We build teaching equipment in small series and sell it through dealers to schools, colleges and hobby workshops.
They ask for a desktop robotic arm with a gripper and a suction cup, to teach pick-and-place and palletizing.

1. We expect to sell 200 a year. Parts and labour should stay near 600 euros, so that dealers can ask about 1,500. We have no money for moulds or dies, and two people assemble by hand.
2. It carries 500 g in the gripper at low speed, anywhere in its reach, and flat pieces of 200 g on the cup.
3. Our work boards lie 100 mm above the arm's mounting face. It must serve them from 150 to 350 mm from its turning axis, over a swing of at least 280°, at 90°/s.
4. The tool stays upright wherever the arm goes, and can turn a part through at least 150°.
5. Gripper and cup are both on board, so that a program can change between them. The gripper takes parts up to 28 mm wide.
6. It bolts to a bench or a carriage with four M3 screws, one at the middle of each side, 70 mm from the centre. The base, controls included, takes no more than 180 x 180 mm. The arm weighs 5 kg at most.
7. Our other tools need an upright face at the arm's end with four M3 threads: an upper pair 17.8 mm apart and, 21.4 mm below it, a pair 23.6 mm apart.
8. It runs from a 12 V, 120 W adapter.
9. A stop button cuts every drive. Driven motion resumes only after a person restarts it, and the arm then finds its own position.
10. Leads and hoses survive the full swing, even if a pupil turns the arm by hand.
11. Dealers replace worn drive parts with hand tools.
12. It works indoors at 15 to 30 °C, four hours a day.
13. Our colours are white and gloss black. Screws on the sides stay out of sight where service allows.

# The design

**What 500 g at arm's length asks**

Two links of 175 mm and a tool axis 48.6 mm beyond the wrist cover the boards. With the lower arm leaning 65° forward and the forearm level, the tool stands 22 + 159 + 175 + 49 = 404 mm from the turning axis. That is the worst case for the shoulder. The payload alone asks 0.5 × 9.81 × 0.159 = 0.78 N m there and 0.5 × 9.81 × 0.175 = 0.86 N m at the elbow. With the arm's own weight I estimate 2.12 and 1.56 N m.

**Keeping the tool upright without another motor**

A motor at the wrist could level the tool. It would hold payload and tool, (0.5 + 0.16) × 9.81 × 0.0486 = 0.31 N m, without rest, and a hobby servo that fits there is good for 0.2 to 0.3. Two parallelograms do it without power. A rear link ties the turret to the elbow plates, and an upper link ties those to the wrist.

Their short sides, 41 and 40 mm, are set at angles that never line up with the links. The smallest lever is 16 mm at the rear link, with the arm right back, and 21 mm at the upper link, with the forearm right up. The payload therefore puts at most 0.5 × 9.81 × 48.6 / 16 = 15 N into a link.

**Where the elbow's motor goes**

A 279 g stepper at the elbow would add 0.279 × 9.81 × 0.159 = 0.44 N m to the shoulder. That makes 2.56 N m, more than its drive gives. So both arm motors sit in the turret, back to back with 3 mm between them. A 1:1 belt inside the lower arm carries the elbow's motion up. It sees 1.56 / 0.0153 = 102 N, so it has 3 mm teeth, with which a 9 mm belt bears about 180 N.

**Fifteen to one, in two belts**

One belt stage of 15:1 from a 12-tooth pulley needs a wheel 180 × 2 / π = 115 mm across, and the shoulder housing is 95.5 mm high. A cheap planetary gearbox has about 1° of play, which is 6 mm at 350 mm. Two stages, 12 to 60 and 30 to 90 teeth, fit and have little play.

At half of what the motors hold at their drivers' settings, and 95 % for each belt, the drives give:
- **Base:** 1.24 N m. Swinging about 0.16 kg m² up to 90°/s in half a second takes 0.5 N m.
- **Shoulder:** 2.48 N m against 2.12.
- **Elbow:** 1.91 N m against 1.56.

The motors then turn at 225 rpm. The weak places are the 2 mm belts. The 9 mm joint belt sees 2.12 / 0.0286 = 74 N, where about 39 N is a usual working tension, and the 6 mm motor belt sees 2.12 / 3 / 0.0191 = 37 N against 26 × 0.6 = 16, as only 4 of its small pulley's 12 teeth are in mesh and catalogues then allow 60 %. The 2 mm pitch runs smoothly, but a belt that gives way drops the arm. On shoulder and elbow the joint stage must take 60 and 20 teeth of 3 mm pitch, which fit its diameters, and the motor belt must be 15 mm wide, for 26 × 0.6 × 15 / 6 = 39 N. That takes longer motor shafts and housings 9 mm deeper, and is so close to 37 N that the arm's weight must be checked first.

**Bearings that stay true in warm plastic**

The base turns on a steel spindle in a 60 mm and a 40 mm bearing, whose middles are 17.5 mm apart. Each 0.01 mm of play between them moves the tool by 0.01 × 404 / 17.5 = 0.23 mm. Both therefore sit in one turned steel sleeve, not in the printed neck. The two 25 mm bearings in the shoulder housings get steel carriers, because the motors warm the housings. The link pivots are cool and lightly loaded, so their bearings sit in bored plastic.

**Prints, because moulds would eat the price**

The arm has 35 different ABS pieces. At even 3,000 euros a mould, one year's arms would each carry 35 × 3,000 / 200 = 525 euros. So they are filament prints, with bearing seats and dowel holes bored or reamed afterwards. ABS bears the motors' warmth better than PLA. Arm pieces lie on their sides, so that the layers run along them. The shoulder's torque enters the lower arm through the right cheek alone. At 8 mm thick and about 23 mm deep it sees 2,120 / 705 = 3 MPa, and about 9 at a hole's edge. Such prints break at about 30 along their layers, so strength isn't the issue.

Drive and motor plates are laser-cut stainless sheet, which needs no tooling. Axles are turned stainless. The gloss black faces on the arm's sides are resin prints, painted, and set on pegs. Magnets hold those over screws, and the right upper link's to match; the rest are glued. The base's air grilles are resin too and painted the same, as bare grey ones would add a third colour.

**Two tools on one vertical axis**

The tool axis is upright, so weight puts no torque on it and a small servo with a 0.6 N m stall turns it. Its front lug is cut off to clear the tool face.

A standard servo drives one finger through a 21 mm arm, and two racks and a pinion move the other. After friction I allow 4.9 N a finger at the servo's 0.3 N m rating. Holding 500 g then needs a friction coefficient of 4.9 / (2 × 4.9) = 0.5, which the rubber pads should give, but with nothing to spare. The jaws need a servo rated at 0.6 N m, which halves that but draws more current. The cup is rated at 6 N, three times the weight of 200 g.

On a short holder the cup's lip would end 20 mm above the finger tips, and pick only from raised places. Its holder is therefore long and sprung, and the lip hangs 10 mm below the tips, which leaves the bellows room to shorten over a flat piece. When the jaws work, the cup must give way. The fingers stand 15 mm out of their frame, so a neighbour as high as the part in the jaws rises at most 15 mm above the tips. The holder's stroke is 10 + 15 = 25 mm.

**Leads, hose and power**

Looms and the 4 mm vacuum hose rise through the spindle's 20 mm bore. The hose and the tool's loom then run up the rear link into the upper link. A pin in a track stops the turret 2° past each end of its range, so nobody can wind them up. Pins stop the shoulder and elbow pulleys about 1° past theirs.

The drives take at most 5.5 A behind a 7 A fuse. The shoulder's driver runs at 2.1 A of the 2.2 A it bears in moving air, so the base has a fan.

**Putting it together, and taking it apart**

Spindle, bearings and sleeve are pressed together on the bench and go into the base box. Turret body, base drive, controller and panel follow. The lower arm is built round forearm and transfer belt, and slides into the turret before the left housing closes it. Then come drives, wrist, upper link and elbow plates. The base plate, with pump and valve, goes on last.

For a shoulder or elbow drive, the black side panel lifts off and five screws free the lid. A spring balance hooked into the plates sets belt tension.

**Check against the brief**

1. **Cost:** not costed. Printing, sheet parts, catalogue belts, steppers and hobby servos serve it, but parts, finishing and assembly hours must be added up against the 600 euros before release, brakes included.
2. **Payload:** missed. The drives' torque is enough at full reach, with 17 % in hand at the shoulder, but the 2 mm belts then run at about twice their usual tension, and the grip has nothing to spare. The stronger belts' shafts and housings and the jaw servo's supply have to be worked out. Belt life, grip and cup are to be tested.
3. **Reach and swing:** met. Finger tips reach from 107 to 398 mm at board height, and the swing is 320°. The 90°/s is to be tested. On the mounting surface itself they reach only a ring from 259 to 324 mm.
4. **Upright tool:** met by geometry; it turns through 180°.
5. **Both tools:** met. The jaws open to 32.5 mm, and the cup picks from the board with the gripper in place. A part in the jaws may reach 40 mm from their middle towards the cup, whose spring would push a longer one down. Neighbours higher than that part must not stand under the cup.
6. **Base and mass:** base met at 148 x 158 mm over the stop button; the M3 holes fit. The control panel sits 5 mm above the front one and leaves no way past for a screw head, so that screw comes up from below into a nut. The mass isn't settled: I estimate 4.3 kg as drawn, which leaves 0.7 kg for brakes, deeper housings and the stronger jaw servo, to be weighed. It must be bolted down, or it tips at full reach.
7. **Tool face:** met, with M3 inserts 17.8 mm apart and, 21.4 mm below them, 23.6 mm apart.
8. **Supply:** met without the brakes and the stronger jaw servo; the fuse limits it to 84 W. What those two add must fit, with fan and logic, in the 7 - 5.5 = 1.5 A that the drives leave, or in 2.5 A behind an 8 A fuse, the most that the terminals bear, and is still to be worked out. Stalled, a jaw servo of twice the torque draws about 2 × 1.7 = 3.4 A, so the servos' converter and plugs, made for 3 A, must be stronger too.
9. **Stop:** missed, as there are no brakes and the arm falls when power is cut. The button does cut every drive. The hobby servos could twitch as it is released, so a switch on the controller keeps their 5 V off until the restart. The controller waits for the green button, then homes on Hall switches. Shoulder and elbow motors need spring-applied brakes of 0.2 N m, as holding alone takes 2.12 / 15 = 0.14. They must stay shut until the motors hold again, and add cost, mass and width, which have to be worked out. The steppers run without feedback, so lost steps show only at the next homing.
10. **Leads:** travel limited as asked; life to be tested.
11. **Service:** met for six belts. Motors, jackshafts and servos unscrew too, though the wrist servo's socket must be prised from its glue. The transfer belt is a shortfall: elbow plates, forearm, and one side of turret and lower arm must come off. I see no cheap cure; may dealers send the arm in?
12. **Duty:** to be tested warm, at 30 °C, above all the shoulder's driver, which has only 5 % in hand.
13. **Looks:** partly met. Screws on the sides are out of sight, except for the control panel's four, two small ones on each side of the rear link and those on the gripper. Base plate, control panel, rear cover, top plate, webs and fingers are still plain black prints, whose visible faces must be painted gloss.

The model that follows doesn't have the brakes, the stronger belts, the stronger jaw servo and its supply, or the gloss paint on the plain black prints yet. They must be in it before release.

design.py (build123d, millimetres) builds the pieces and their assembly, and ends with product, the parts list, where each made piece names the folder of its shop programs. Its other words: bodies: what moves as one, the first standing still; joins: how the copies of a body hold; joints: a tree, each at 0 in the pose drawn; stops: copies that meet at the end of a range; loops: pins that close a linkage; couples: gears, screws, belts and cables; springs: their two ends; cables: drawn only; order: each copy with the way it comes from, and how far; show: about six seconds of the product at work; stands: false if it is held, hung or bolted down; mounted: what a wall, door or bench holds; yearly: how many are made in a year; spec: the ratings, loads, sizes and flows of such a product; drives: what moves each axis; tools: tool points with their payload. Part 1 of 4:

FILE: design.py
"""Ruskomponen a printed palletizing arm with servo gripper and suction cup.

Arm pieces are drawn with x to the rear (or along the link), z up and y across. A "level" is a distance out from the arm's middle plane.
"""
import functools
import math
from collections import defaultdict, namedtuple

from build123d import *


# ---------------------------------------------------------------- axes and pose
LINK = 175  # shoulder to elbow, and elbow to wrist
TOOL_OFFSET = 48.59  # wrist pivot to tool axis
SHOULDER = (-22, 145.5)  # forward of the base axis, above the floor
FRONT_PIVOT = (-23, 33)  # short side of the upper parallelogram
REAR_PIVOT = (35, 22)  # short side of the rear parallelogram
BASE_ANGLE = 54  # turret to the left of home
ARM_ANGLE = 34.5  # lower arm back from upright
FOREARM_ANGLE = 40.1  # forearm below level
TOOL_ANGLE = 50  # tool from the middle of its range
JAW_GAP, JAW_MOST = 26, 32.55
BASE_RANGE, ARM_RANGE, FOREARM_RANGE = (-160, 160), (-65, 35), (-24, 76)
TOOL_RANGE = (-90, 90)

# ---------------------------------------------------------------- fits and fastenings
PRESS = 0.03  # a print is reamed this much under a pin, and its journals are finished this much over a bearing's bore
SEAT_PRESS = 0.08  # a print is bored this much under a bearing
STEEL_PRESS, SNUG = 0.02, 0.02  # a bearing or pin in steel; the play of a pin or pilot that is pushed in by hand
RING_PRESS = 0.01  # the base's thin bearings are pressed on both rings, so lightly that their balls keep some play
LEAD = 0.4  # lead-in of seats and pins
PILOT, PILOT_25, PILOT_22 = 2.3, 1.9, 1.7  # for thread-forming screws 2.9 or 3, 2.5 and 2.2
CLEAR, CLEAR_25, CLEAR_4 = 3.4, 2.8, 4.5
HEAD_ROOM = 6.4  # counterbore for M3 and 2.9 heads
DOWEL, DOWEL_PLAY, DOWEL_DEEP, KEY = 3, 0.1, 5.3, 4  # dowels that place a piece by its reamed holes, and those that carry torque or stop a joint
PEG, PEG_LONG = 2, 1.2  # two pegs place each inlay
STRAY = 0.4  # two prints shrink differently: a slot gives a peg, spigot or screw this much more room each way
CATCH, CATCH_OUT = (4, 1), 0.35  # an inlay that hides screws lifts off: its magnets, and how far they stand out of its back
AXLE, AXLE_COLLAR, AXLE_END = 5, 7.5, 32  # pivot axles: diameter, shoulder, half length
B695, B688, B625 = (5, 13, 4, 7.6), (8, 16, 5, 10.6), (5, 16, 5, 8.5)  # bore, outside, width, over the inner ring
B6805, B6808, B6812 = (25, 37, 7, 28.8), (40, 52, 7, 44.2), (60, 78, 10, 66)
B695_LIP, F695_FLANGE = 10.5, (15, 1)

# ---------------------------------------------------------------- belt drives
Profile = namedtuple("Profile", "pitch land back groove")  # land and back count from the pitch line
GT2, GT3 = Profile(2, 0.254, 0.376, 0.76), Profile(3, 0.381, 0.89, 1.14)  # the transfer belt, behind all the reduction, has the larger teeth
MOTOR_TEETH, JACK_BIG, JACK_SMALL, JOINT_TEETH, TRANSFER_TEETH = 12, 60, 30, 90, 32
BELT_1, BELT_2, BELT_3 = 150, 230, 453
MOTOR_BELT_WIDE, BELT_WIDE, TRANSFER_FACE = 6, 9, 11
MOTOR, MOTOR_HOLES, MOTOR_PILOT = 42.3, 31, 22  # NEMA 17 face
MOTOR_LONG, MOTOR_SHAFT, SHOULDER_MOTOR_LONG, SHOULDER_MOTOR_SHAFT = 34, 22, 40, 15
DRIVE_PLATE, MOTOR_PLATE, MOTOR_RISE = 3, 2, 5  # the turret's motors hang from plates on spacers, which leaves 3 between their backs
SLIDE, IDLER_TRAVEL = 1, 1.5  # each way, to slacken and to tighten a belt
WHEEL_LOW, WHEEL_STEP, WHEEL_HIGH, FLANGE = 1.3, 11.3, 18.3, 0.8  # the two belts' tracks, above the drive plate
JACK_BEARINGS = (2.5, 12.5)
SHOULDER_JACK_WAY, SHOULDER_MOTOR_WAY = -54, 24  # directions joint to jackshaft, jackshaft to motor
BASE_JACK_WAY, BASE_MOTOR_WAY, BASE_DECK = 54, 180, 41.5
HUB_SCREWS, HUB_END, HUB_DEEP, HUB_PIN = 17, 38.5, 9, 16  # shoulder hubs: bolt circle, end of the journal, depth of the holes, length of the dowels
SHOULDER_CLOCK, ELBOW_CLOCK = 34.5, 98.5  # each magnet meets its switch at an end of travel: lower arm right back, forearm right up
END_STOP_AT, END_STOP_WAY, END_STOP_PLAY, OVERRUN = 23, 140, 0.4, 1.2  # a pin in a slot stops each joint pulley about 1 degree past each end of the range, before the links meet
CARRIER, CARRIER_FLANGE, CARRIER_BOLTS = 41, 58, 25.5  # a steel carrier holds the bearing in each housing, whose plastic the motors warm
MAGNET, MAGNET_AT, HALL, HALL_AT, HALL_GAP = (4, 2), 23.5, (5, 8), 25, 1

# ---------------------------------------------------------------- base
PLATE, PLATE_T, PLATE_R = 148, 5, 10
RIM_AT, RIM_SLOT, RIM_SLOT_AT = 69.9, 18, 53  # M3 slots for the rail's carriage or a table
BOX, BOX_R, BOX_WALL, BOX_ROOF, BOX_TOP, SKIN = 133, 9, 3, 61.5, 65.5, 1.5
BOX_SCREWS = [(x, y) for x in (-58, 58) for y in (-58, 58)]
NECK, NECK_TOP, NECK_BEARING, FOOT_BEARING = 96, 81, 70.5, 54.5
SLEEVE, SLEEVE_FOOT, SLEEVE_FLOOR, SLEEVE_BOLTS = 90, 60, 69.5, 69  # a steel sleeve in the neck holds both bearings
SPINDLE_BORE, SPINDLE_BOLTS, SPINDLE_PIN_FOOT, BASE_HALL_AT, BASE_HALL_WAY = 20, 30, 48, 42.6, 140
TRACK_AT, TRACK_WIDE, TRACK_FLOOR, TRACK_HALF, TRACK_PIN = 26, 5, 66, 161, 12  # a pin in this track stops 2 degrees past each end of the range, so that a hand can't wind up the loom
BIG_GRILLE, SMALL_GRILLE = (29.5, 30.5, 45, 7, 16, 36), (-40.5, 46, 36, 5.5, 11.5, 27)  # y, z, diameter, slots from and to, spigot
GRILLE_T, GRILLE_SLOTS = 1.5, 10
FAN, FAN_T, FAN_HOLES, FAN_PAD = 40, 10, 32, 2.3
PANEL, PANEL_Z, PANEL_T, PANEL_R = (110, 53), 36.5, 2, 6
PANEL_SCREWS = [(x, PANEL_Z + z) for x in (-49, 49) for z in (-20.3, 20.3)]
STOP_AT, JACK_AT, BUTTONS_AT, AERIAL_AT = (19, 51.5), (-30, 19), [(-9.5, 19), (14.5, 19)], (-4.7, 55)
USB_AT, USB, USB_DEEP = (-12, 50), (5, 11), 9  # in the right wall, below the turret's sweep
SKIN_HOLE, SKIN_HOLE_AT = 8, (53, 53)
HEADER, HEADERS_X = (9.4, 9.2, 7.25), [-31.2 + 9.7 * k for k in range(5)]  # 3.81 mm two-pole headers
SOCKET_DEEP, SOCKET_HIGH, SOCKET_PITCH = 11.5, 6.1, 2.5  # JST XH
Series = namedtuple("Series", "deep high pitch ends pin")  # a socket is as wide as its poles and its ends
XH, PH = Series(SOCKET_DEEP, SOCKET_HIGH, SOCKET_PITCH, 2.4, 0.64), Series(7.6, 4.8, 2, 1.9, 0.5)  # JST PH is the smaller
PANEL_SOCKETS = [(4, -44.5), (3, 19.7), (3, 33.2), (3, 46.5)]  # poles, x
BOARD_Z, BOARD_T = 26.4, 1.6
BOARD_EDGE = [(-50.5, -66, 1), (52, -66, 1), (52, -52, 1), (60, -52, 1), (60, 9, 1), (10, 9, 1), (10, -8, 5), (-10, -8, 5), (-10, 9, 1),
              (-31, 9, 1), (-31, 26.5, 1), (-47.5, 26.5, 1), (-47.5, -30, 1), (-50.5, -33, 1)]
BOARD_POSTS = [(-46, -43.5), (0, -43.5), (47, -43.5), (-43, 22), (48, 4.5)]
BASE_DRIVE_BLOCKS, BASE_DRIVE_SCREWS = [(-42, -30, 33, 64), (52, 64, 12, 56)], [(-36, 38.5), (-36, 57), (57, 17.5), (57, 45.5)]
DRIVERS_X, DRIVERS_Y, DRIVER, SINK = (-32.5, -13.5, 13.5, 32.5), -39.3, (15.2, 20.3, 4.1), (9, 10)  # stepper driver modules and their heat sinks
PUMP_AT, PUMP_D, PUMP_LONG, PUMP_SCREWS = (39, 36.5, 17.5), 24, 48, 16.5
VALVE_AT, VALVE, VALVE_SCREWS = (40.5, -42.5, PLATE_T), (15, 21, 13), 11.5

# ---------------------------------------------------------------- turret
TURRET_FRONT, TURRET_REAR, TURRET_FLOOR, TURRET_TOP, TURRET_STEP = -53.5, 68.7, 81.5, 177, 158.5
HOUSING = [(TURRET_FRONT, TURRET_FLOOR, 18), (TURRET_REAR, TURRET_FLOOR, 18), (TURRET_REAR, TURRET_STEP, 18), (35.5, TURRET_STEP, 16), (14.5, TURRET_TOP, 10), (TURRET_FRONT, TURRET_TOP, 19)]
BODY_HALF, BODY_WALL, BODY_FLOOR, BODY_NOSE, SCOOP = 27, 4.5, 93, 123.5, 22
DRIVE_FACE, HOUSING_RIM, HOUSING_WALL, HOUSING_BEARING, LID_FACE = 36.5, 56.2, 1.9, 28.5, 58.2
HOUSING_SCREWS = [(-31, 87.5), (46, 87.5), (-41, 114), (19, 153)]
HOUSING_DOWELS = [(-47.5, 103), (37, 86)]
LID_SCREWS = [(-43.5, 91.5), (57, 90), (-47.5, 121), (2, 170.5), (31, 154)]
SHOULDER_DRIVE_SCREWS, MOTOR_SPACERS = [(-22, 97), (30, 90.5), (14.8, 144.6)], [(44, 91), (27, 145.2), (52, 145.2)]

# ---------------------------------------------------------------- lower arm, x from the shoulder
CHEEK_IN, CHEEK_OUT, CHEEK_FRONT, CHEEK_REAR, CHEEK_FOOT, CHEEK_HEAD = 17, 25, 17, -7.5, 21, 14.5
POD, POD_AT, POD_FACE = (116.5, 20), (97.75, 6.8), 40
WEB_IN, WEB_BOLTS, WEB_DOWELS, WEB_DOWEL_END, WEB_SCREW, IDLER_X = 6, [(46, 7), (65, 9)], [(31, 5), (55.5, 7.5)], 22.5, (82, 4), 96
ELBOW_SCREWS, TONGUE, TONGUE_END, TONGUE_TOP = 22, 12, 12.5, 8.3  # a tongue on each side centres, clocks and drives the elbow pulley

# ---------------------------------------------------------------- forearm and levelling links
FOREARM_HALF, FOREARM_TOP, FOREARM_BOTTOM, FOREARM_HUB, FORK = 15, 4.8, -11.7, 14.5, 6.4
LINK_HALF, LINK_BEARING = 25, 18.5
REAR_FRONT, REAR_BACK, REAR_HUBS, REAR_SCREWS = -3, -29.3, (8.2, 10.5), [(22, -25), (LINK - 22, -25)]
REAR_COVER = (24, 144)
UPPER_TOP, UPPER_NECK, UPPER_BELLY, UPPER_WALL, UPPER_HUB = 16.6, -1.4, -14.8, 2.6, 9.7
UPPER_SCREWS = [(27, 7.5), (112, -7), (149, 10.5)]
TOP_PLATE, TOP_PLATE_X, TOP_PLATE_T, UNION_X, TOOL_SOCKET_X = (96, 38), 78, 2, 86, 55
TOP_PLATE_SCREWS = [(TOP_PLATE_X + x, y) for x in (-42, 42) for y in (-14, 14)]
FAN_IN, FAN_OUT, FAN_CORNERS, FAN_CROWN = 26, 36.5, [(2.3, -9.5), (50.5, 21.5), (-35.5, 35)], (4, 51.5)

# ---------------------------------------------------------------- wrist and tool
WRIST_HALF, WRIST_FRONT, WRIST_BOTTOM, WRIST_TOP, WRIST_EAR = 19.5, -60.5, -9, 32.6, 9
TOOL_HOLES = [(y * s / 2, z) for s, z in ((17.8, 20.4), (23.6, -1)) for y in (-1, 1)]
WRIST_COVER_SCREWS = [(x, y) for x in (-36, -16) for y in (-11.8, 11.8)]
Servo = namedtuple("Servo", "long wide up down axis ears ear_t holes hole collar spline_top")  # heights count from the underside of the ears
MIDI, STANDARD = Servo(35.5, 15, 7.5, 21.5, 7.7, 48.5, 2.2, (42.5, 8), 2.5, 11, 12.5), Servo(40.4, 20, 10, 26.7, 10.1, 54.5, 2.5, (49.5, 10), 4.4, 13, 15.4)  # wrist, jaws
SPLINE, SPLINE_TOP, HORN_TOP = 5.9, MIDI.spline_top, 14  # 25 teeth on both; output and horns are drawn at the midi servo's height
HORN, HORN_BOLTS, CRANK, CRANK_T, JAW_LINK = 22, 14, 21, 3.4, 8
WRIST_SERVO_Z, LEAD_PLUG_AT, LEAD_PLUG_WAY, LEAD_PLUG = 2.6, (-17.5, 21.3), 50, (10, 4, 9)  # the wrist servo's lead is plugged in behind it
LEAD_GROOVE = (2, 4.6)  # deep and wide: that lead slides up it as the servo goes in
GRIPPER, GRIPPER_Y, CAP_TOP, CAP_BOTTOM, BLOCK_TOP, BLOCK_BOTTOM = (60, 30), 7.5, -1.2, -10.3, -30.7, -48.5
CAP_SCREW_Z, SERVO_FACE, JAW_SERVO_Z, CHAMBER, CHAMBER_TOP = -6.6, 3.1, -20.5, (55, 26.4), -34
CARRIAGE, CARRIAGE_TOP, FINGER_ROOT, FINGER_TIP, FINGER_WIDE, FINGER_END = (11, 26), -39.7, 9, 1.9, 15.5, -63.5
RODS_Y, RODS_Z, ROD, JAW_PIN = 9.5, -44.8, 3, (7, -39.5)
SLIDER, SLIDER_BOTTOM, ROD_BUSH, RIB = (36, 7), -48.2, (4.5, 3), (2, 1.8)  # each finger runs on one rod in two dry bushes, and a rib keeps it upright
PAD, PAD_Z, PAD_OUT = (10, 1), -57, 0.6  # rubber on each finger
KNURL = 2.4  # at one end of each finger rod and of the pinion's pin
MODULE, PINION_TEETH, RACK_TOP, RACK_BOTTOM = 0.7, 18, -34.4, -38.4
CUP_Y, BRACKET_R, BRACKET_BOTTOM, CUP_STROKE = -40.5, 8.5, -7.5, 25  # the cup yields until its lip is level with the frame's underside


# ---------------------------------------------------------------- sizes that follow from these
def polar(r, angle, origin=(0, 0)):
    return origin[0] + r * math.cos(math.radians(angle)), origin[1] + r * math.sin(math.radians(angle))


def circle_of(diameter, count, first=0, origin=(0, 0)):
    return [polar(diameter / 2, first + 360 * k / count, origin) for k in range(count)]


def plus(a, b):
    return a[0] + b[0], a[1] + b[1]


def pitch_radius(teeth, profile=GT2):
    return teeth * profile.pitch / (2 * math.pi)


def wrapped(wheels):
    """A band anticlockwise round wheels (x, y, r; r < 0 where it curves inward). For each: centre, r, the normal where it arrives, the turn, the run that follows."""
    normals, runs = [], []
    for (x, y, r), (u, v, s) in zip(wheels, wheels[1:] + wheels[:1]):
        apart = math.hypot(u - x, v - y)
        normals.append(math.atan2(v - y, u - x) - math.acos((r - s) / apart))
        runs.append(math.sqrt(apart**2 - (r - s) ** 2))
    turns = [(normals[k] - normals[k - 1]) % math.tau - math.tau * (wheel[2] < 0) for k, wheel in enumerate(wheels)]
    return [(Vector(x, y), r, normals[k - 1], turns[k], runs[k]) for k, (x, y, r) in enumerate(wheels)]


def fitted(length, wheels, low, high):
    """The size between low and high at which a belt of that length fits wheels(size)."""
    for _ in range(40):
        size = (low + high) / 2
        low, high = (size, high) if sum(r * turn + run for _, r, _, turn, run in wrapped(wheels(size))) < length else (low, size)
    return size


def stage(big, small):
    return lambda centres: [(0, 0, pitch_radius(big)), (centres, 0, pitch_radius(small))]


def transfer(idler_z):
    r = pitch_radius(TRANSFER_TEETH, GT3)
    return [(0, 0, r), (IDLER_X, idler_z, -B625[1] / 2 - GT3.back), (LINK, 0, r)]


def servo_middle(servo):
    return servo.axis - servo.long / 2


def servo_screws(servo):
    return [(servo_middle(servo) + x * servo.holes[0] / 2, y * servo.holes[1] / 2) for x in (-1, 1) for y in (-1, 1)]


CENTRES_1 = fitted(BELT_1, stage(JACK_BIG, MOTOR_TEETH), 25, 50)
CENTRES_2 = fitted(BELT_2, stage(JOINT_TEETH, JACK_SMALL), 40, 70)
IDLER = (IDLER_X, fitted(BELT_3, transfer, -10, 5))
SHOULDER_JACK = polar(CENTRES_2, SHOULDER_JACK_WAY, SHOULDER)
SHOULDER_MOTOR = polar(CENTRES_1, SHOULDER_MOTOR_WAY, SHOULDER_JACK)
BASE_JACK = polar(CENTRES_2, BASE_JACK_WAY)
BASE_MOTOR = polar(CENTRES_1, BASE_MOTOR_WAY, BASE_JACK)
ELBOW = polar(LINK, 90 - ARM_ANGLE, SHOULDER)
WRIST = polar(LINK, 180 + FOREARM_ANGLE, ELBOW)
REAR_FOOT = plus(SHOULDER, REAR_PIVOT)
SHOULDER_HALL = polar(HALL_AT, -90, SHOULDER)
CARRIER_SCREWS = [polar(CARRIER_BOLTS, way) for way in (0, 180, 225, 315)]
BASE_HALL = polar(BASE_HALL_AT, BASE_HALL_WAY)
SLEEVE_SCREWS = circle_of(SLEEVE_BOLTS, 3)
SPINDLE_SCREWS, SPINDLE_DOWELS = circle_of(SPINDLE_BOLTS, 4, 45), circle_of(SPINDLE_BOLTS, 2)
HUB_DOWELS = circle_of(HUB_SCREWS, 4, 45)[:3]  # three of four places, so that the pulley goes on one way only
MOTOR_SCREWS = circle_of(MOTOR_HOLES * math.sqrt(2), 4, 45)
INNER_BELT, OUTER_BELT = (WHEEL_LOW + WHEEL_STEP) / 2, (WHEEL_STEP + WHEEL_HIGH) / 2
FAN_PADS = circle_of(FAN_HOLES * math.sqrt(2), 4, 45, BIG_GRILLE[:2])
FAN_POSTS, FAN_SCREWS = FAN_PADS[:2], FAN_PADS[2:]
CRANK_AT, SPLINE_RISE = (-servo_middle(STANDARD), JAW_SERVO_Z), STANDARD.spline_top - MIDI.spline_top
PINION_R = MODULE * PINION_TEETH / 2
HUB_FACE, HOUSING_FLOOR = HOUSING_BEARING, DRIVE_FACE - DRIVE_PLATE  # where a hub meets its bearing; the floor that drive plate and bearing carrier lie on
HALL_SEAT = DRIVE_FACE + WHEEL_LOW - HALL_GAP - HALL[1]
ACROSS = Plane.XZ  # sketches in the arm's plane; its normal is the level, to the robot's left
END_ON = Plane.YZ


def crank_angle(gap):
    """The servo arm's angle at this opening of the jaws, anticlockwise from x."""
    x, z = gap / 2 + JAW_PIN[0] - CRANK_AT[0], JAW_PIN[1] - CRANK_AT[1]
    return math.degrees(math.atan2(z, x) - math.acos((CRANK**2 + x * x + z * z - JAW_LINK**2) / (2 * CRANK * math.hypot(x, z))))


# ---------------------------------------------------------------- sketches and features that many pieces share
def outline(corners):
    """A face from corners (x, y) or (x, y, radius)."""
    if sum(a[0] * b[1] - a[1] * b[0] for a, b in zip(corners, corners[1:] + corners[:1])) < 0:
        corners = corners[::-1]
    points, bends = [Vector(c[0], c[1]) for c in corners], []
    for k, (p, corner) in enumerate(zip(points, corners)):
        r = corner[2] if len(corner) > 2 else 0
        a, b = (points[k - 1] - p).normalized(), (points[(k + 1) % len(points)] - p).normalized()
        half = math.acos(a.dot(b)) / 2
        bends.append((p + a * (r / math.tan(half)), p + (a + b).normalized() * (r / math.sin(half) - r), p + b * (r / math.tan(half))) if r else (p,))
    edges = []
    for bend, following in zip(bends, bends[1:] + bends[:1]):
        edges += [Edge.make_three_point_arc(*bend)] if len(bend) == 3 else []
        edges.append(Edge.make_line(bend[-1], following[0]))
    return Face(Wire(edges))


def way_of(angle):
    return Vector(math.cos(angle), math.sin(angle))


def band(wheels, out=0):
    """The face inside a band round wheels, or inside a line that runs out further out."""
    arcs = [[centre + way_of(normal + turn * f) * (r + out) for f in (0, 0.5, 1)] for centre, r, normal, turn, _ in wrapped(wheels)]
    return Face(Wire([e for arc, following in zip(arcs, arcs[1:] + arcs[:1]) for e in (Edge.make_three_point_arc(*arc), Edge.make_line(arc[2], following[0]))]))


def oblong(centre, wide, high, r=0):
    return outline([(centre[0] + x * wide / 2, centre[1] + y * high / 2, r) for x, y in ((-1, -1), (1, -1), (1, 1), (-1, 1))])


def between(x0, x1, y0, y1, r=0):
    return oblong(((x0 + x1) / 2, (y0 + y1) / 2), abs(x1 - x0), abs(y1 - y0), r)


def slot(a, b, wide):
    return band([(*a, wide / 2), (*b, wide / 2)])


def drawn_out(spots, wide, way=0):
    """Short slots, in which what enters them may stray along one direction."""
    return [slot(polar(-STRAY, way, spot), polar(STRAY, way, spot), wide) for spot in spots]


def arc_slot(r, first, last, wide):
    """A slot about the origin, from one direction to another."""
    outer, inner = ([polar(r + way * wide / 2, a) for a in (first, (first + last) / 2, last)][::way] for way in (1, -1))
    ends = [(outer[2], polar(wide / 2, last + 90, polar(r, last)), inner[0]), (inner[2], polar(wide / 2, first - 90, polar(r, first)), outer[0])]
    return Face(Wire([Edge.make_three_point_arc(*arc) for arc in (outer, ends[0], inner, ends[1])]))


def hexagon(centre, flats):
    return outline(circle_of(flats / math.cos(math.pi / 6), 6, 0, centre))


def shrunk(face, by):
    return Face(face.outer_wire().offset_2d(-by))


def toothed(crests):
    """A face from teeth or grooves, each an arc through three points, with lands between them."""
    return Face(Wire([e for arc, following in zip(crests, crests[1:] + crests[:1]) for e in (Edge.make_three_point_arc(*arc), Edge.make_line(arc[2], following[0]))]))


def pulley_teeth(teeth, first=0, profile=GT2):
    r, (pitch, land, _, deep) = pitch_radius(teeth, profile), profile
    groove = ((-0.34 * pitch, land), (0, land + deep), (0.34 * pitch, land))
    return toothed([[way_of(math.radians(first) + (k * pitch + along) / r) * (r - under) for along, under in groove] for k in range(teeth)])


def slab(plane, faces, start, end, mode=Mode.ADD):
    """Extrudes faces on a plane from one level to another."""
    extrude([plane.offset(start) * f for f in (faces if isinstance(faces, list) else [faces])], amount=end - start, dir=plane.z_dir, mode=mode)


def pocket(plane, faces, start, end):
    slab(plane, faces, start, end, Mode.SUBTRACT)


def bosses(plane, spots, *steps, mode=Mode.ADD):
    """Revolves steps (diameter, level) at each spot of a plane."""
    section = [(0, 0, steps[0][1]), *((d / 2, 0, z) for d, z in steps), (0, 0, steps[-1][1])]
    body = Solid.revolve(Face(Wire.make_polygon(section)), 360, Axis.Z)
    add([plane.location * Pos(*spot) * body for spot in spots], mode=mode)


def holes(plane, spots, *steps):
    bosses(plane, spots, *steps, mode=Mode.SUBTRACT)


def plain(d, start, end):
    return (d, start), (d, end)


def seat(d, mouth, floor):
    """A bore with a lead-in at its mouth."""
    return (d + 2 * LEAD, mouth), (d, mouth + math.copysign(LEAD, floor - mouth)), (d, floor)


def journal(bore, end, shoulder, press=PRESS):
    """A shaft for a bearing, with a lead-in at its end."""
    return (bore - 2 * LEAD, end), (bore + press, end + math.copysign(LEAD, shoulder - end)), (bore + press, shoulder)


def sunk(head, d, mouth, end):
    """A hole for a countersunk screw."""
    return (head, mouth), (d, mouth + math.copysign((head - d) / 2, end - mouth)), (d, end)


def stepped(head, d, mouth, floor, end):
    return (head, mouth), (head, floor), (d, floor), (d, end)


def rod(d, start, end, lead=LEAD):
    return (d - 2 * lead, start), (d, start + lead), (d, end - lead), (d - 2 * lead, end)


def rim(part, plane, level):
    """The outer edges of the faces that lie at a level."""
    flat = [f for f in part.faces().filter_by(plane) if abs(plane.to_local_coords(f.center()).Z - level) < 1e-4]
    return [e for f in flat for e in f.outer_wire().edges()]


def mirrored(shape):
    with BuildPart() as other:
        add(shape)
        mirror(about=ACROSS, mode=Mode.REPLACE)
    return other.part


XY, MIDDLE = Plane.XY, [(0, 0)]


# ================================================================ base
def make_base_plate():
    with BuildPart() as plate:
        slab(XY, oblong((0, 0), PLATE, PLATE, PLATE_R), 0, PLATE_T)
        fillet(rim(plate, XY, PLATE_T), 1.5)
        chamfer(rim(plate, XY, 0), LEAD)
        with BuildSketch():
            with PolarLocations(RIM_AT, 4):
                Circle(CLEAR / 2)
                with Locations((0, -RIM_SLOT_AT), (0, RIM_SLOT_AT)):
                    SlotOverall(RIM_SLOT, CLEAR, rotation=90)
        extrude(amount=PLATE_T, mode=Mode.SUBTRACT)
        with BuildSketch(XY.offset(PLATE_T)):  # four ribs centre the box
            with PolarLocations(BOX / 2 - BOX_WALL - 1.2, 4):
                with Locations((0, -36)):
                    Rectangle(2, 24)
        extrude(amount=1.6, taper=10)
        pocket(XY, oblong(BASE_MOTOR, MOTOR + 1.2, MOTOR + 1.2, 4), BASE_DECK - DRIVE_PLATE - MOTOR_LONG - 2, PLATE_T)  # 2 under the motor
        holes(XY, BOX_SCREWS, *sunk(6.2, CLEAR, 0, PLATE_T))
        x, y, z = PUMP_AT  # saddles of pump and valve
        slab(XY, oblong((x, y), 2 * PUMP_SCREWS + 7, 14, 2), PLATE_T, z - 0.5)
        holes(ACROSS, [(x, z)], *plain(PUMP_D, -y - 8, -y + 8))
        holes(XY, circle_of(2 * PUMP_SCREWS, 2, 0, (x, y)), *plain(PILOT, z, z - 10))
        x, y, z = VALVE_AT
        slab(XY, oblong((x, y), 2 * VALVE_SCREWS + 5.6, 10, 2), PLATE_T, z + VALVE[2] - 0.5)
        pocket(XY, oblong((x, y), VALVE[0] + 0.4, 12), z, z + VALVE[2])
        holes(XY, circle_of(2 * VALVE_SCREWS, 2, 0, (x, y)), *plain(PILOT, z + VALVE[2], z + VALVE[2] - 10))
    return plate.part


def make_pump_clamp():
    with BuildPart() as clamp:
        slab(ACROSS, between(-PUMP_SCREWS - 3.5, PUMP_SCREWS + 3.5, 0.5, 3.5), -6, 6)
        bosses(ACROSS, MIDDLE, *plain(PUMP_D + 3, -6, 6))
        pocket(ACROSS, between(-20, 20, -20, 0.5), -6, 6)
        holes(ACROSS, MIDDLE, *plain(PUMP_D, -6, 6))
        holes(XY, circle_of(2 * PUMP_SCREWS, 2), *plain(CLEAR, 0, 4))
    return clamp.part


def make_valve_clamp():
    with BuildPart() as clamp:
        slab(XY, oblong((0, 0), 2 * VALVE_SCREWS + 6.6, 10, 2), 0, 3)
        holes(XY, circle_of(2 * VALVE_SCREWS, 2), *plain(CLEAR, 0, 3))
    return clamp.part


def make_base_box():
    inside = BOX / 2 - BOX_WALL
    with BuildPart() as box:
        slab(XY, oblong((0, 0), BOX, BOX, BOX_R), PLATE_T, BOX_TOP)
        pocket(XY, oblong((0, 0), 2 * inside, 2 * inside, BOX_R - BOX_WALL), PLATE_T, BOX_ROOF)
        slab(XY, [oblong(c, 12, 12, 5) for c in ((x + math.copysign(1, x), y + math.copysign(1, y)) for x, y in BOX_SCREWS)], PLATE_T, BOX_ROOF)
        holes(XY, BOX_SCREWS, *plain(PILOT, PLATE_T, PLATE_T + 13))
        holes(XY, MIDDLE, *seat(SLEEVE_FOOT + 2 * SNUG, BOX_TOP, BOX_ROOF))
        holes(XY, SLEEVE_SCREWS, *plain(CLEAR_4, BOX_ROOF, BOX_TOP))
        holes(XY, [BASE_HALL], *plain(4, BOX_ROOF, BOX_TOP))
        pocket(END_ON, oblong(USB_AT, USB[1] + 0.2, USB[0] + 0.2, 2), inside, BOX / 2)
        foot = BOARD_Z + BOARD_T  # posts of the controller
        bosses(XY, BOARD_POSTS, (7, foot), (8, BOX_ROOF - 1.5), (10, BOX_ROOF))
        holes(XY, BOARD_POSTS, *plain(PILOT, foot, foot + 10))
        slab(XY, [between(*block, 0.4) for block in BASE_DRIVE_BLOCKS], BASE_DECK, BOX_ROOF)  # tied to roof and walls, they take the belt's pull
        holes(XY, BASE_DRIVE_SCREWS, *plain(4, BASE_DECK, BASE_DECK + 8))
        slab(END_ON, oblong(BIG_GRILLE[:2], FAN + 1, FAN + 1, 3.4), -inside, FAN_PAD - inside)  # the fan's shroud: it draws through the grille only
        for y, z, _, _, _, spigot in (BIG_GRILLE, SMALL_GRILLE):
            holes(END_ON, [(y, z)], *seat(spigot + 0.3, -BOX / 2, FAN_PAD - inside))
        bosses(END_ON, FAN_POSTS, *rod(CLEAR - 0.3, -inside, FAN_PAD + 3 - inside))
        holes(END_ON, FAN_SCREWS, *plain(4, FAN_PAD - inside, FAN_PAD - inside - 4.5))
        x = STOP_AT[0]  # wall and two ribs take a blow on the stop button
        pocket(ACROSS, [between(-44, 44, 12.5, 30, 3), between(-52.5, 52.5, 23, 40, 2), between(x - 10.2, x + 10.2, 30, BOX_ROOF, 1)], inside, BOX / 2)
        for way in (-1, 1):
            slab(END_ON, outline([(-inside, 41), (3 - inside, 41), (11 - inside, BOX_ROOF), (-inside, BOX_ROOF)]), x + way * 11, x + way * 15)
        holes(ACROSS, [AERIAL_AT], *plain(9, inside, BOX / 2))
        bosses(ACROSS, [(x, z) for x, z in PANEL_SCREWS if z < PANEL_Z], (9, inside), (6, inside - 3))
        slab(ACROSS, [between(x - 6, x + 6, z - 4, BOX_ROOF) for x, z in PANEL_SCREWS if z > PANEL_Z], inside - 3, inside)
        holes(ACROSS, PANEL_SCREWS, *plain(PILOT_25, inside - 3, BOX / 2))
    return box.part


def top_skin_face():
    with BuildSketch() as skin:
        RectangleRounded(BOX, BOX, BOX_R)
        Circle(NECK / 2 + 0.2, mode=Mode.SUBTRACT)
        with Locations(SKIN_HOLE_AT):
            Circle(SKIN_HOLE / 2, mode=Mode.SUBTRACT)
    return skin.face()


def make_top_skin():
    with BuildPart() as skin:
        extrude(top_skin_face(), amount=SKIN)
    return skin.part


def make_neck():
    with BuildPart() as neck:
        bosses(XY, MIDDLE, *rod(NECK, BOX_TOP, NECK_TOP))
        holes(XY, MIDDLE, *seat(SLEEVE + 0.6, BOX_TOP, NECK_TOP))
    return neck.part


SLEEVE_BORE, FOOT_SHOULDER, NECK_SHOULDER = B6808[0] + 2, B6808[1] - 3.5, B6812[1] - 4


def make_bearing_sleeve():
    """Steel, like the bearings, so that their fits hold when the base is warm; its wall keeps their thin rings round."""
    shoulder = FOOT_BEARING + B6808[2]
    with BuildPart() as sleeve:
        bosses(XY, MIDDLE, *rod(SLEEVE_FOOT, FOOT_BEARING, BOX_TOP)[:2], (SLEEVE_FOOT, BOX_TOP), *rod(SLEEVE, BOX_TOP, NECK_TOP))
        holes(XY, MIDDLE, *seat(B6808[1] - RING_PRESS, FOOT_BEARING, shoulder), *plain(FOOT_SHOULDER, shoulder, shoulder + 1), *plain(SLEEVE_BORE, shoulder + 1, SLEEVE_FLOOR),
              *plain(NECK_SHOULDER, SLEEVE_FLOOR, NECK_BEARING), *seat(B6812[1] - RING_PRESS, NECK_TOP, NECK_BEARING)[::-1])
        pocket(XY, arc_slot(TRACK_AT, -90 - TRACK_HALF, -90 + TRACK_HALF, TRACK_WIDE), TRACK_FLOOR, SLEEVE_FLOOR)
        pocket(XY, slot(BASE_HALL, polar(SLEEVE, BASE_HALL_WAY), HALL[0] + 0.2), NECK_TOP - HALL[1], NECK_TOP)
        holes(XY, [BASE_HALL], *plain(3, BOX_TOP, NECK_TOP))
        holes(XY, SLEEVE_SCREWS, *plain(4, BOX_TOP, SLEEVE_FLOOR))
    return sleeve.part


SPINDLE_STEP, SPINDLE_COLLAR, SPINDLE_HEAD, SPIGOT = NECK_BEARING - LEAD, NECK_BEARING + B6812[2], B6812[3] - 1, (SPINDLE_BORE + 3, 2)
TRACK_PIN_TOP = TRACK_FLOOR + 0.6 + TRACK_PIN
KEY_BORE, KEY_LAND_TOP = KEY + 0.03, FOOT_BEARING + 6  # the long dowels slide down to a short land at the spindle's foot, which grips them


def make_spindle():
    with BuildPart() as spindle:
        bosses(XY, MIDDLE, *journal(B6808[0], FOOT_BEARING, SPINDLE_STEP, RING_PRESS), *journal(B6812[0], SPINDLE_STEP, SPINDLE_COLLAR, RING_PRESS), *plain(SPINDLE_HEAD, SPINDLE_COLLAR, TURRET_FLOOR))
        holes(XY, MIDDLE, *stepped(SPIGOT[0] + 0.2, SPINDLE_BORE, FOOT_BEARING, FOOT_BEARING + SPIGOT[1] + 0.3, TURRET_FLOOR))
        holes(XY, SPINDLE_SCREWS, *plain(CLEAR_4, FOOT_BEARING, TURRET_FLOOR))
        holes(XY, SPINDLE_DOWELS, *seat(KEY_BORE, TURRET_FLOOR, KEY_LAND_TOP), *plain(KEY - STEEL_PRESS, KEY_LAND_TOP, FOOT_BEARING))
        holes(XY, [(TRACK_AT, 0)], *seat(KEY - STEEL_PRESS, SPINDLE_STEP, TRACK_PIN_TOP))
    return spindle.part


def socket_width(poles, series=XH):
    return poles * series.pitch + series.ends


def make_panel():
    top = BOARD_Z + BOARD_T
    with BuildPart() as panel:
        slab(XY, oblong((0, PANEL_Z), *PANEL, PANEL_R), 0, PANEL_T)
        fillet(rim(panel, XY, PANEL_T), 0.6)
        holes(XY, PANEL_SCREWS, *sunk(5.1, CLEAR_25, PANEL_T, 0))
        for spots, d in (([STOP_AT], 16.2), ([JACK_AT], 8.2), (BUTTONS_AT, 7.2), ([AERIAL_AT], 5.5)):
            holes(XY, spots, *plain(d, 0, PANEL_T))
        pocket(XY, between(HEADERS_X[0] - HEADER[0] / 2 - 0.2, HEADERS_X[-1] + HEADER[0] / 2 + 0.2, top - 0.2, top + HEADER[2] + 0.3), 0, PANEL_T)
        pocket(XY, [oblong((x, top + HEADER[2] + 1), 4, 4.4) for x in HEADERS_X], 0, PANEL_T)
        pocket(XY, [oblong((x, top + SOCKET_HIGH / 2), socket_width(poles) + 0.4, SOCKET_HIGH + 0.4) for poles, x in PANEL_SOCKETS], 0, PANEL_T)
    return panel.part


def grille(y, z, diameter, inner, outer, spigot):
    with BuildPart() as disc:
        bosses(XY, MIDDLE, (spigot - 2 * LEAD, -2.5), (spigot, LEAD - 2.5), (spigot, 0), *plain(diameter, 0, GRILLE_T))
        fillet(rim(disc, XY, GRILLE_T), 0.6)
        holes(XY, MIDDLE, *plain(spigot - 2.6, -2.5, 0))
        ways = [12 + 360 * k / GRILLE_SLOTS for k in range(GRILLE_SLOTS)]
        pocket(XY, [band([(*polar(inner + 0.8, a), 0.85), (*polar(outer - 1.4, a), outer / 10)]) for a in ways], 0, GRILLE_T)
    return disc.part


def make_large_grille():
    return grille(*BIG_GRILLE)


def make_small_grille():
    return grille(*SMALL_GRILLE)


def make_controller():
    with BuildPart() as board:
        slab(XY, outline(BOARD_EDGE), 0, BOARD_T)
        holes(XY, BOARD_POSTS, *plain(3.2, 0, BOARD_T))
    return board.part


# ================================================================ drives; z = 0 is the face of the drive plate
def plate_face(corners, bores, slots=(), way=0):
    """A plate with bores (spots, diameter), and slots for the screws that it slides under."""
    with BuildSketch() as plate:
        add(outline(corners))
        for spots, d in bores:
            with Locations(spots):
                Circle(d / 2, mode=Mode.SUBTRACT)
        for spot in slots:
            add(slot(polar(-SLIDE, way, spot), polar(SLIDE, way, spot), 3.2), mode=Mode.SUBTRACT)
    return plate.face()


BASE_MOTOR_SCREWS = MOTOR_SCREWS[:3]  # a fourth head would rub under the base pulley


def base_drive_face():
    """The jackshaft floats in its hole: pushed away from joint and motor with 90 N and locked from below, it tightens both belts."""
    corners = [(-42, 33, 3), (-27, 33, 2), (-27, 20, 3), (36, 20, 4), (45, 12, 4), (61.5, 12, 3), (61.5, 51, 3), (51, 51, 2), (51, 62.5, 3), (-42, 62.5, 3)]
    return plate_face(corners, [([BASE_MOTOR], MOTOR_PILOT + 0.3), ([plus(s, BASE_MOTOR) for s in BASE_MOTOR_SCREWS] + BASE_DRIVE_SCREWS, CLEAR), ([BASE_JACK], AXLE + 2 * SLIDE)])


SHOULDER_DRIVE_EDGE = [(-37, 85, 3), (50, 85, 3), (50, 96.3, 2), (18.3, 96.3, 4), (18.3, 140.6, 4), (57.5, 140.6, 2), (57.5, 149.5, 3), (9.3, 149.5, 3), (9.3, 134, 10), (-8.5, 114, 10), (-37, 114, 3)]
HOOK, DRIVE_HOOK, MOTOR_HOOK = 3.5, (7, 125), (40, 144.5)  # a spring balance is hooked in here: 90 N for the joint belt, 50 N for the motor belt


def shoulder_drive_face():
    """The whole drive slides away from the joint to tighten the joint belt. Its screws lie far from the motor's heat."""
    return plate_face(SHOULDER_DRIVE_EDGE, [([SHOULDER_JACK], AXLE + 0.2), ([DRIVE_HOOK], HOOK)], SHOULDER_DRIVE_SCREWS, SHOULDER_JACK_WAY)


def motor_plate_face():
    """It slides on its spacers to tighten the motor belt."""
    corners = [(19.7, 97.3, 3), (38, 97.3, 2), (38, 86.5, 3), (50, 86.5, 3), (50, 97.3, 2), (62, 97.3, 4), (62, 149.5, 6), (19.7, 149.5, 3)]
    return plate_face(corners, [([SHOULDER_MOTOR], MOTOR_PILOT + 0.3), ([plus(s, SHOULDER_MOTOR) for s in MOTOR_SCREWS], CLEAR), ([MOTOR_HOOK], HOOK)], MOTOR_SPACERS, SHOULDER_MOTOR_WAY)


def make_base_drive_plate():
    with BuildPart() as plate:
        slab(XY, base_drive_face(), 0, DRIVE_PLATE)
    return plate.part


def make_shoulder_drive_plate():
    with BuildPart() as plate:
        slab(XY, shoulder_drive_face(), 0, DRIVE_PLATE)
        holes(XY, MOTOR_SPACERS, *plain(3, 0, DRIVE_PLATE))
    return plate.part


def make_motor_plate():
    with BuildPart() as plate:
        slab(XY, motor_plate_face(), 0, MOTOR_PLATE)
    return plate.part


JACK_AXLE_TOP, JACK_AXLE_TAIL, JACK_RELIEF, JACK_COLLAR, JACK_COLLAR_TOP = JACK_BEARINGS[1] + B695[2], -11, (-2.6, -1.2), 12, 1.7


def make_jack_axle():
    with BuildPart() as axle:
        bosses(XY, MIDDLE, (AXLE - 1, JACK_AXLE_TAIL), *plain(AXLE, JACK_AXLE_TAIL + 0.5, JACK_RELIEF[0]), *plain(AXLE - 1, *JACK_RELIEF), *plain(AXLE, JACK_RELIEF[1], 0),
               *plain(JACK_COLLAR, 0, JACK_COLLAR_TOP), *plain(AXLE_COLLAR, JACK_COLLAR_TOP, JACK_BEARINGS[0]), (AXLE, JACK_BEARINGS[0]), (AXLE, JACK_AXLE_TOP - 0.3), (AXLE - 0.6, JACK_AXLE_TOP))
        holes(XY, MIDDLE, *tapped_m3(JACK_AXLE_TOP, -1))
    return axle.part


TAP_DEEP, TAP_DRILL_DEEP = 7, 8.5


def tapped_m3(mouth, way):
    return *plain(3, mouth, mouth + way * TAP_DEEP), *plain(2.5, mouth + way * TAP_DEEP, mouth + way * TAP_DRILL_DEEP), (0.02, mouth + way * (TAP_DRILL_DEEP + 0.75))


def make_jack_pulley():
    with BuildPart() as pulley:
        bosses(XY, MIDDLE, *plain(2 * pitch_radius(JACK_SMALL) + 1.8, WHEEL_LOW - FLANGE, WHEEL_LOW))
        slab(XY, pulley_teeth(JACK_SMALL), WHEEL_LOW, WHEEL_STEP)
        slab(XY, pulley_teeth(JACK_BIG), WHEEL_STEP, WHEEL_HIGH)
        holes(XY, MIDDLE, *seat(B695[1] - SEAT_PRESS, WHEEL_LOW - FLANGE, JACK_BEARINGS[0] + B695[2]), *plain(B695_LIP, JACK_BEARINGS[0] + B695[2], JACK_BEARINGS[1]),
              *seat(B695[1] - SEAT_PRESS, WHEEL_HIGH, JACK_BEARINGS[1])[::-1])
    return pulley.part


HUB_SHOULDER, HUB_SEAT = HOUSING_BEARING + B6805[2] - DRIVE_FACE, HUB_END - DRIVE_FACE  # where a joint pulley meets its bearing, and its hub
HUB_PILOT, HUB_PIN_TOP, END_STOP_TOP = B6805[0] + PRESS + SNUG, HUB_SEAT - HUB_DEEP + HUB_PIN + 0.8, 5.5


def make_joint_pulley():
    half = (ARM_RANGE[1] - ARM_RANGE[0]) / 2 + OVERRUN - math.degrees(END_STOP_PLAY / END_STOP_AT)  # the forearm's range is as wide
    with BuildPart() as pulley:
        slab(XY, pulley_teeth(JOINT_TEETH), WHEEL_LOW, WHEEL_STEP)
        bosses(XY, MIDDLE, *plain(B6805[3] - 0.2, HUB_SHOULDER, WHEEL_LOW))
        holes(XY, MIDDLE, *seat(HUB_PILOT, HUB_SHOULDER, HUB_SEAT))
        holes(XY, circle_of(HUB_SCREWS, 4), *plain(CLEAR, HUB_SEAT, WHEEL_STEP))
        holes(XY, HUB_DOWELS, *seat(KEY + SNUG, HUB_SEAT, HUB_PIN_TOP))
        holes(XY, [(-MAGNET_AT, 0)], *plain(MAGNET[0] + 0.1, WHEEL_LOW, WHEEL_LOW + MAGNET[1] + 0.1))
        pocket(XY, arc_slot(END_STOP_AT, -half, half, KEY + 2 * END_STOP_PLAY), WHEEL_LOW, END_STOP_TOP)
    return pulley.part


BASE_HUB, BASE_HEADS = FOOT_BEARING - BASE_DECK, WHEEL_LOW + 4.5


def make_base_pulley():
    spigot, long = SPIGOT
    with BuildPart() as pulley:
        slab(XY, pulley_teeth(JOINT_TEETH, BASE_JACK_WAY - BASE_ANGLE + 270), WHEEL_LOW, WHEEL_STEP)
        bosses(XY, MIDDLE, *plain(B6808[3] - 0.4, WHEEL_STEP, BASE_HUB), (spigot, BASE_HUB), (spigot, BASE_HUB + long - LEAD), (spigot - 2 * LEAD, BASE_HUB + long))
        holes(XY, MIDDLE, (SPINDLE_BORE + 1, WHEEL_LOW), (SPINDLE_BORE, WHEEL_LOW + 0.5), (SPINDLE_BORE, BASE_HUB + long))
        holes(XY, SPINDLE_SCREWS, *stepped(7.6, CLEAR_4, WHEEL_LOW, BASE_HEADS, BASE_HUB))
        holes(XY, SPINDLE_DOWELS, *seat(KEY - PRESS, BASE_HUB, SPINDLE_PIN_FOOT - BASE_DECK - 1))
    return pulley.part


def hub_end(side=1):
    """The journal that runs through the housing's bearing into a joint pulley, with the holes for its inserts and dowels."""
    bosses(ACROSS, MIDDLE, *journal(B6805[0], HUB_END, HUB_FACE)[::-1])
    holes(ACROSS, hub_spots(circle_of(HUB_SCREWS, 4), side), *plain(4, HUB_END, HUB_END - HUB_DEEP))
    holes(ACROSS, hub_spots(HUB_DOWELS, side), *seat(KEY - PRESS, HUB_END, HUB_END - HUB_DEEP))


def hub_spots(spots, side):
    """Spots of the joint pulley on its hub. The right one is turned over, and set round on the cheek."""
    return spots if side > 0 else [polar(math.hypot(x, y), SHOULDER_CLOCK - math.degrees(math.atan2(y, x))) for x, y in spots]


def transfer_wheel(first, flanges):
    edge = TRANSFER_FACE / 2
    slab(ACROSS, pulley_teeth(TRANSFER_TEETH, first, GT3), -edge, edge)
    for way in flanges:
        bosses(ACROSS, MIDDLE, *plain(2 * pitch_radius(TRANSFER_TEETH, GT3) + 1.6, way * edge, way * (edge + FLANGE)))


ARM_BEARING, PILOT_BEARING = CHEEK_OUT - B6805[2], 11


def make_shoulder_pulley():
    with BuildPart() as pulley:
        transfer_wheel(-ELBOW_CLOCK, [1])  # the belt slides on from the other side
        bosses(ACROSS, MIDDLE, *plain(B6805[0] - 1, -PILOT_BEARING - B688[2], 0), *plain(B6805[3] - 0.2, TRANSFER_FACE / 2, ARM_BEARING), *plain(B6805[0] + PRESS, ARM_BEARING, HUB_FACE))
        hub_end()
        holes(ACROSS, MIDDLE, *seat(B688[1] - SEAT_PRESS, -PILOT_BEARING - B688[2], -PILOT_BEARING), *plain(B688[1] - 3, -PILOT_BEARING, -PILOT_BEARING + 3))
    return pulley.part


def make_shoulder_spacer():
    with BuildPart() as spacer:
        bosses(XY, MIDDLE, *plain(B6805[3] - 0.2, 0, HUB_FACE - CHEEK_OUT))
        holes(XY, MIDDLE, *plain(B6805[0] + 0.2, 0, HUB_FACE - CHEEK_OUT))
    return spacer.part

def make_elbow_pulley():
    with BuildPart() as pulley:
        slab(ACROSS, outline([(-TONGUE / 2, -TONGUE / 2, TONGUE / 2 - 0.1), (TONGUE_END, -TONGUE / 2, 1), (TONGUE_END, TONGUE / 2, 1), (-TONGUE / 2, TONGUE / 2, TONGUE / 2 - 0.1)]), -TONGUE_TOP, TONGUE_TOP)
        chamfer(rim(pulley, ACROSS, TONGUE_TOP) + rim(pulley, ACROSS, -TONGUE_TOP), LEAD)
        transfer_wheel(90 - ARM_ANGLE - FOREARM_ANGLE + 360 / TRANSFER_TEETH * (LINK / GT3.pitch % 1), [-1, 1])
        holes(ACROSS, MIDDLE, *plain(AXLE + 1, -TONGUE_TOP, TONGUE_TOP))
        holes(ACROSS, circle_of(ELBOW_SCREWS, 3, 180), *plain(PILOT_25, -FORK, FORK))
    return pulley.part


# ================================================================ turret
def body_face():
    x, z = SHOULDER
    return outline([*HOUSING[:3], (x + SCOOP + 9, TURRET_STEP, 6), (x + SCOOP, z + 3, 10), (x + SCOOP, BODY_NOSE, SCOOP - 0.5), (TURRET_FRONT, BODY_NOSE, 15)])


TURRET_MAGNET = polar(BASE_HALL_AT, BASE_HALL_WAY + 90 - BASE_RANGE[0])  # it meets the switch at an end of travel


def make_turret_body():
    with BuildPart() as body:
        slab(ACROSS, body_face(), -BODY_HALF, BODY_HALF)
        pocket(ACROSS, shrunk(body_face(), BODY_WALL) - between(TURRET_FRONT, TURRET_REAR, 0, BODY_FLOOR), -BODY_HALF, BODY_HALF)
        for spot, wall in zip(HOUSING_SCREWS[2:] + HOUSING_DOWELS[:1], ((-42, 116), (19, 154), (-49, 103))):  # ribs for the housings' screws
            slab(ACROSS, slot(spot, wall, 7.6), -BODY_HALF, BODY_HALF)
        for way in (-1, 1):
            holes(ACROSS, HOUSING_SCREWS, *plain(PILOT, way * BODY_HALF, way * (BODY_HALF - 13)))
            holes(ACROSS, HOUSING_DOWELS, *seat(DOWEL - PRESS, way * BODY_HALF, way * (BODY_HALF - 5)))
            pocket(ACROSS, slot(plus(SHOULDER_HALL, (0, -0.4)), plus(SHOULDER_HALL, (0, -4)), 3.4), way * BODY_HALF, way * (BODY_HALF - 10))
        holes(XY, MIDDLE, (SPINDLE_BORE, TURRET_FLOOR), (SPINDLE_BORE, BODY_FLOOR - 2), (SPINDLE_BORE + 4, BODY_FLOOR))
        holes(XY, SPINDLE_SCREWS, *stepped(5, CLEAR_4, TURRET_FLOOR, TURRET_FLOOR + 6.5, BODY_FLOOR))
        holes(XY, SPINDLE_DOWELS, *seat(KEY - PRESS, TURRET_FLOOR, TURRET_FLOOR + 7.5))
        holes(XY, [TURRET_MAGNET], *plain(MAGNET[0] + 0.1, TURRET_FLOOR, TURRET_FLOOR + MAGNET[1]))
        pocket(XY, between(9, 31, -9, 9, 4), TURRET_STEP - 11, TURRET_STEP)  # way of loom and hose
        pocket(XY, oblong((52.5, 0), 4, 34, 1.9), TURRET_STEP - 8, TURRET_STEP)  # vent over the motors
        pocket(XY, [oblong((x, 0), 4, 26, 1.9) for x in (50.5, 57)], TURRET_FLOOR, BODY_FLOOR)  # and two under them
    return body.part


HOUSING_SCREW_SEAT = HOUSING_FLOOR - 2.7


@functools.cache
def make_left_housing():
    with BuildPart() as housing:
        slab(ACROSS, outline(HOUSING), BODY_HALF, HOUSING_RIM)
        pocket(ACROSS, shrunk(outline(HOUSING), HOUSING_WALL), HOUSING_FLOOR, HOUSING_RIM)
        slab(ACROSS, [slot(spot, wall, 6) for spot, wall in zip(LID_SCREWS, ((-45.3, 89.7), (59, 87.5), (-49.8, 121), (2, 173.3), (33, 157)))], HOUSING_FLOOR, HOUSING_RIM)
        holes(ACROSS, LID_SCREWS, *plain(PILOT_25, HOUSING_RIM, HOUSING_RIM - 10))
        holes(ACROSS, [SHOULDER], *seat(CARRIER - SEAT_PRESS, HOUSING_FLOOR, BODY_HALF))
        holes(ACROSS, [plus(s, SHOULDER) for s in CARRIER_SCREWS], *plain(PILOT_25, HOUSING_FLOOR, BODY_HALF))
        pocket(ACROSS, oblong(SHOULDER_MOTOR, MOTOR + 4.4, MOTOR + 4.4, 5), BODY_HALF, HOUSING_FLOOR)
        pocket(ACROSS, [slot((x, z), (x, SHOULDER_MOTOR[1]), 6) for x, z in MOTOR_SPACERS], HOUSING_FLOOR - 1, HOUSING_FLOOR)  # room for the tips of the motor plate's screws
        holes(ACROSS, [SHOULDER_JACK], *plain(13, HOUSING_FLOOR, BODY_HALF))
        holes(ACROSS, SHOULDER_DRIVE_SCREWS, *plain(4, HOUSING_FLOOR, BODY_HALF))
        holes(ACROSS, HOUSING_SCREWS, *stepped(HEAD_ROOM, CLEAR, HOUSING_FLOOR, HOUSING_SCREW_SEAT, BODY_HALF))
        holes(ACROSS, HOUSING_DOWELS, *seat(DOWEL + DOWEL_PLAY, BODY_HALF, BODY_HALF + DOWEL_DEEP))
        holes(ACROSS, [REAR_FOOT], *seat(AXLE - PRESS, BODY_HALF, AXLE_END))
        holes(ACROSS, [SHOULDER_HALL], *stepped(HALL[0] + 0.1, 3.5, HOUSING_FLOOR, HALL_SEAT, BODY_HALF))
    return housing.part


def make_right_housing():
    return mirrored(make_left_housing())


CARRIER_LIP, CARRIER_PINS, CARRIER_HALL = B6805[1] - 3.5, [polar(END_STOP_AT, way) for way in (END_STOP_WAY, 180 - END_STOP_WAY)], polar(HALL_AT, -90)


def make_bearing_carrier():
    """z is the level. Each side takes the stop pin in its own hole."""
    with BuildPart() as carrier:
        bosses(XY, MIDDLE, *rod(CARRIER, BODY_HALF, HOUSING_FLOOR)[:2], (CARRIER, HOUSING_FLOOR), *plain(CARRIER_FLANGE, HOUSING_FLOOR, DRIVE_FACE))
        holes(XY, MIDDLE, *seat(B6805[1] - STEEL_PRESS, DRIVE_FACE, HOUSING_BEARING), *plain(CARRIER_LIP, HOUSING_BEARING, BODY_HALF))
        holes(XY, CARRIER_SCREWS, *sunk(5.1, CLEAR_25, DRIVE_FACE, HOUSING_FLOOR))
        holes(XY, CARRIER_PINS, *plain(KEY - STEEL_PRESS, DRIVE_FACE, HOUSING_FLOOR))
        holes(XY, [CARRIER_HALL], *plain(HALL[0] + 0.4, DRIVE_FACE, HOUSING_FLOOR))
    return carrier.part


def inlay(face, level, thick, pegs, catches=()):
    """A polished black plate with a rounded edge."""
    with BuildPart() as plate:
        slab(ACROSS, face, level, level + thick)
        fillet(rim(plate, ACROSS, level + thick), 0.75 * thick)
        bosses(ACROSS, pegs, (PEG, level), (PEG, level - PEG_LONG + 0.3), (PEG - 0.6, level - PEG_LONG))
        if catches:
            holes(ACROSS, catches, *plain(CATCH[0] + 0.1, level, level + CATCH[1] - CATCH_OUT))
    return plate.part


def peg_holes(pegs, level):
    """A round hole places the inlay, and a slot that points at it keeps the inlay from turning."""
    (far, home), floor = pegs, level - math.copysign(PEG_LONG + 0.2, level)
    holes(ACROSS, [home], *plain(PEG + 0.2, level, floor))
    pocket(ACROSS, drawn_out([far], PEG + 0.2, math.degrees(math.atan2(home[1] - far[1], home[0] - far[0]))), level, floor)


def keeper_holes(catches, level):
    """For the magnets that an inlay's own cling to, where there is no screw head. The countersink lets those stray."""
    holes(ACROSS, catches, *sunk(CATCH[0] + 2 * (STRAY + CATCH_OUT), MAGNET[0] + 0.1, level, level - CATCH_OUT - MAGNET[1] - 0.1))


LID_CATCHES, POD_CATCHES, UPPER_CATCHES, FAN_CATCHES = LID_SCREWS[:2] + LID_SCREWS[3:4], [(72, 7), (146.5, 7)], [(55, 5), (120, 5)], [FRONT_PIVOT, REAR_PIVOT]
LID_PEGS, POD_PEGS, FAN_PEGS = [(-35, 160), (50, 102)], [(54.5, 2), (151.5, 7)], [(-8, 30), (22, 28)]
FOREARM_PEGS, REAR_PEGS, UPPER_PEGS, WRIST_PEGS = [(25, -3.4), (135, -3.4)], [(55, -16), (120, -16)], [(45, 8), (130, 8)], [(-50, 20), (-25, 3)]


@functools.cache
def make_left_lid():
    with BuildPart() as lid:
        slab(ACROSS, outline(HOUSING), HOUSING_RIM, LID_FACE)
        fillet(rim(lid, ACROSS, LID_FACE), 1.8)
        holes(ACROSS, LID_SCREWS, (5.2, LID_FACE), *sunk(5.2, CLEAR_25, LID_FACE - CATCH_OUT, HOUSING_RIM))
        holes(ACROSS, [SHOULDER_MOTOR], *plain(16, HOUSING_RIM, LID_FACE))  # room for the motor's shaft and pulley
        peg_holes(LID_PEGS, LID_FACE)
    return lid.part


def make_right_lid():
    return mirrored(make_left_lid())


@functools.cache
def make_left_lid_inlay():
    return inlay(shrunk(outline(HOUSING), 2.3), LID_FACE, 1.8, LID_PEGS, LID_CATCHES)


def make_right_lid_inlay():
    return mirrored(make_left_lid_inlay())


# ================================================================ lower arm
ELBOW_BEARING = CHEEK_IN + B695[2]
REAR_FOOT_AT_STOP = polar(math.hypot(*REAR_PIVOT), math.degrees(math.atan2(REAR_PIVOT[1], REAR_PIVOT[0])) + ARM_RANGE[1] + OVERRUN - 90)
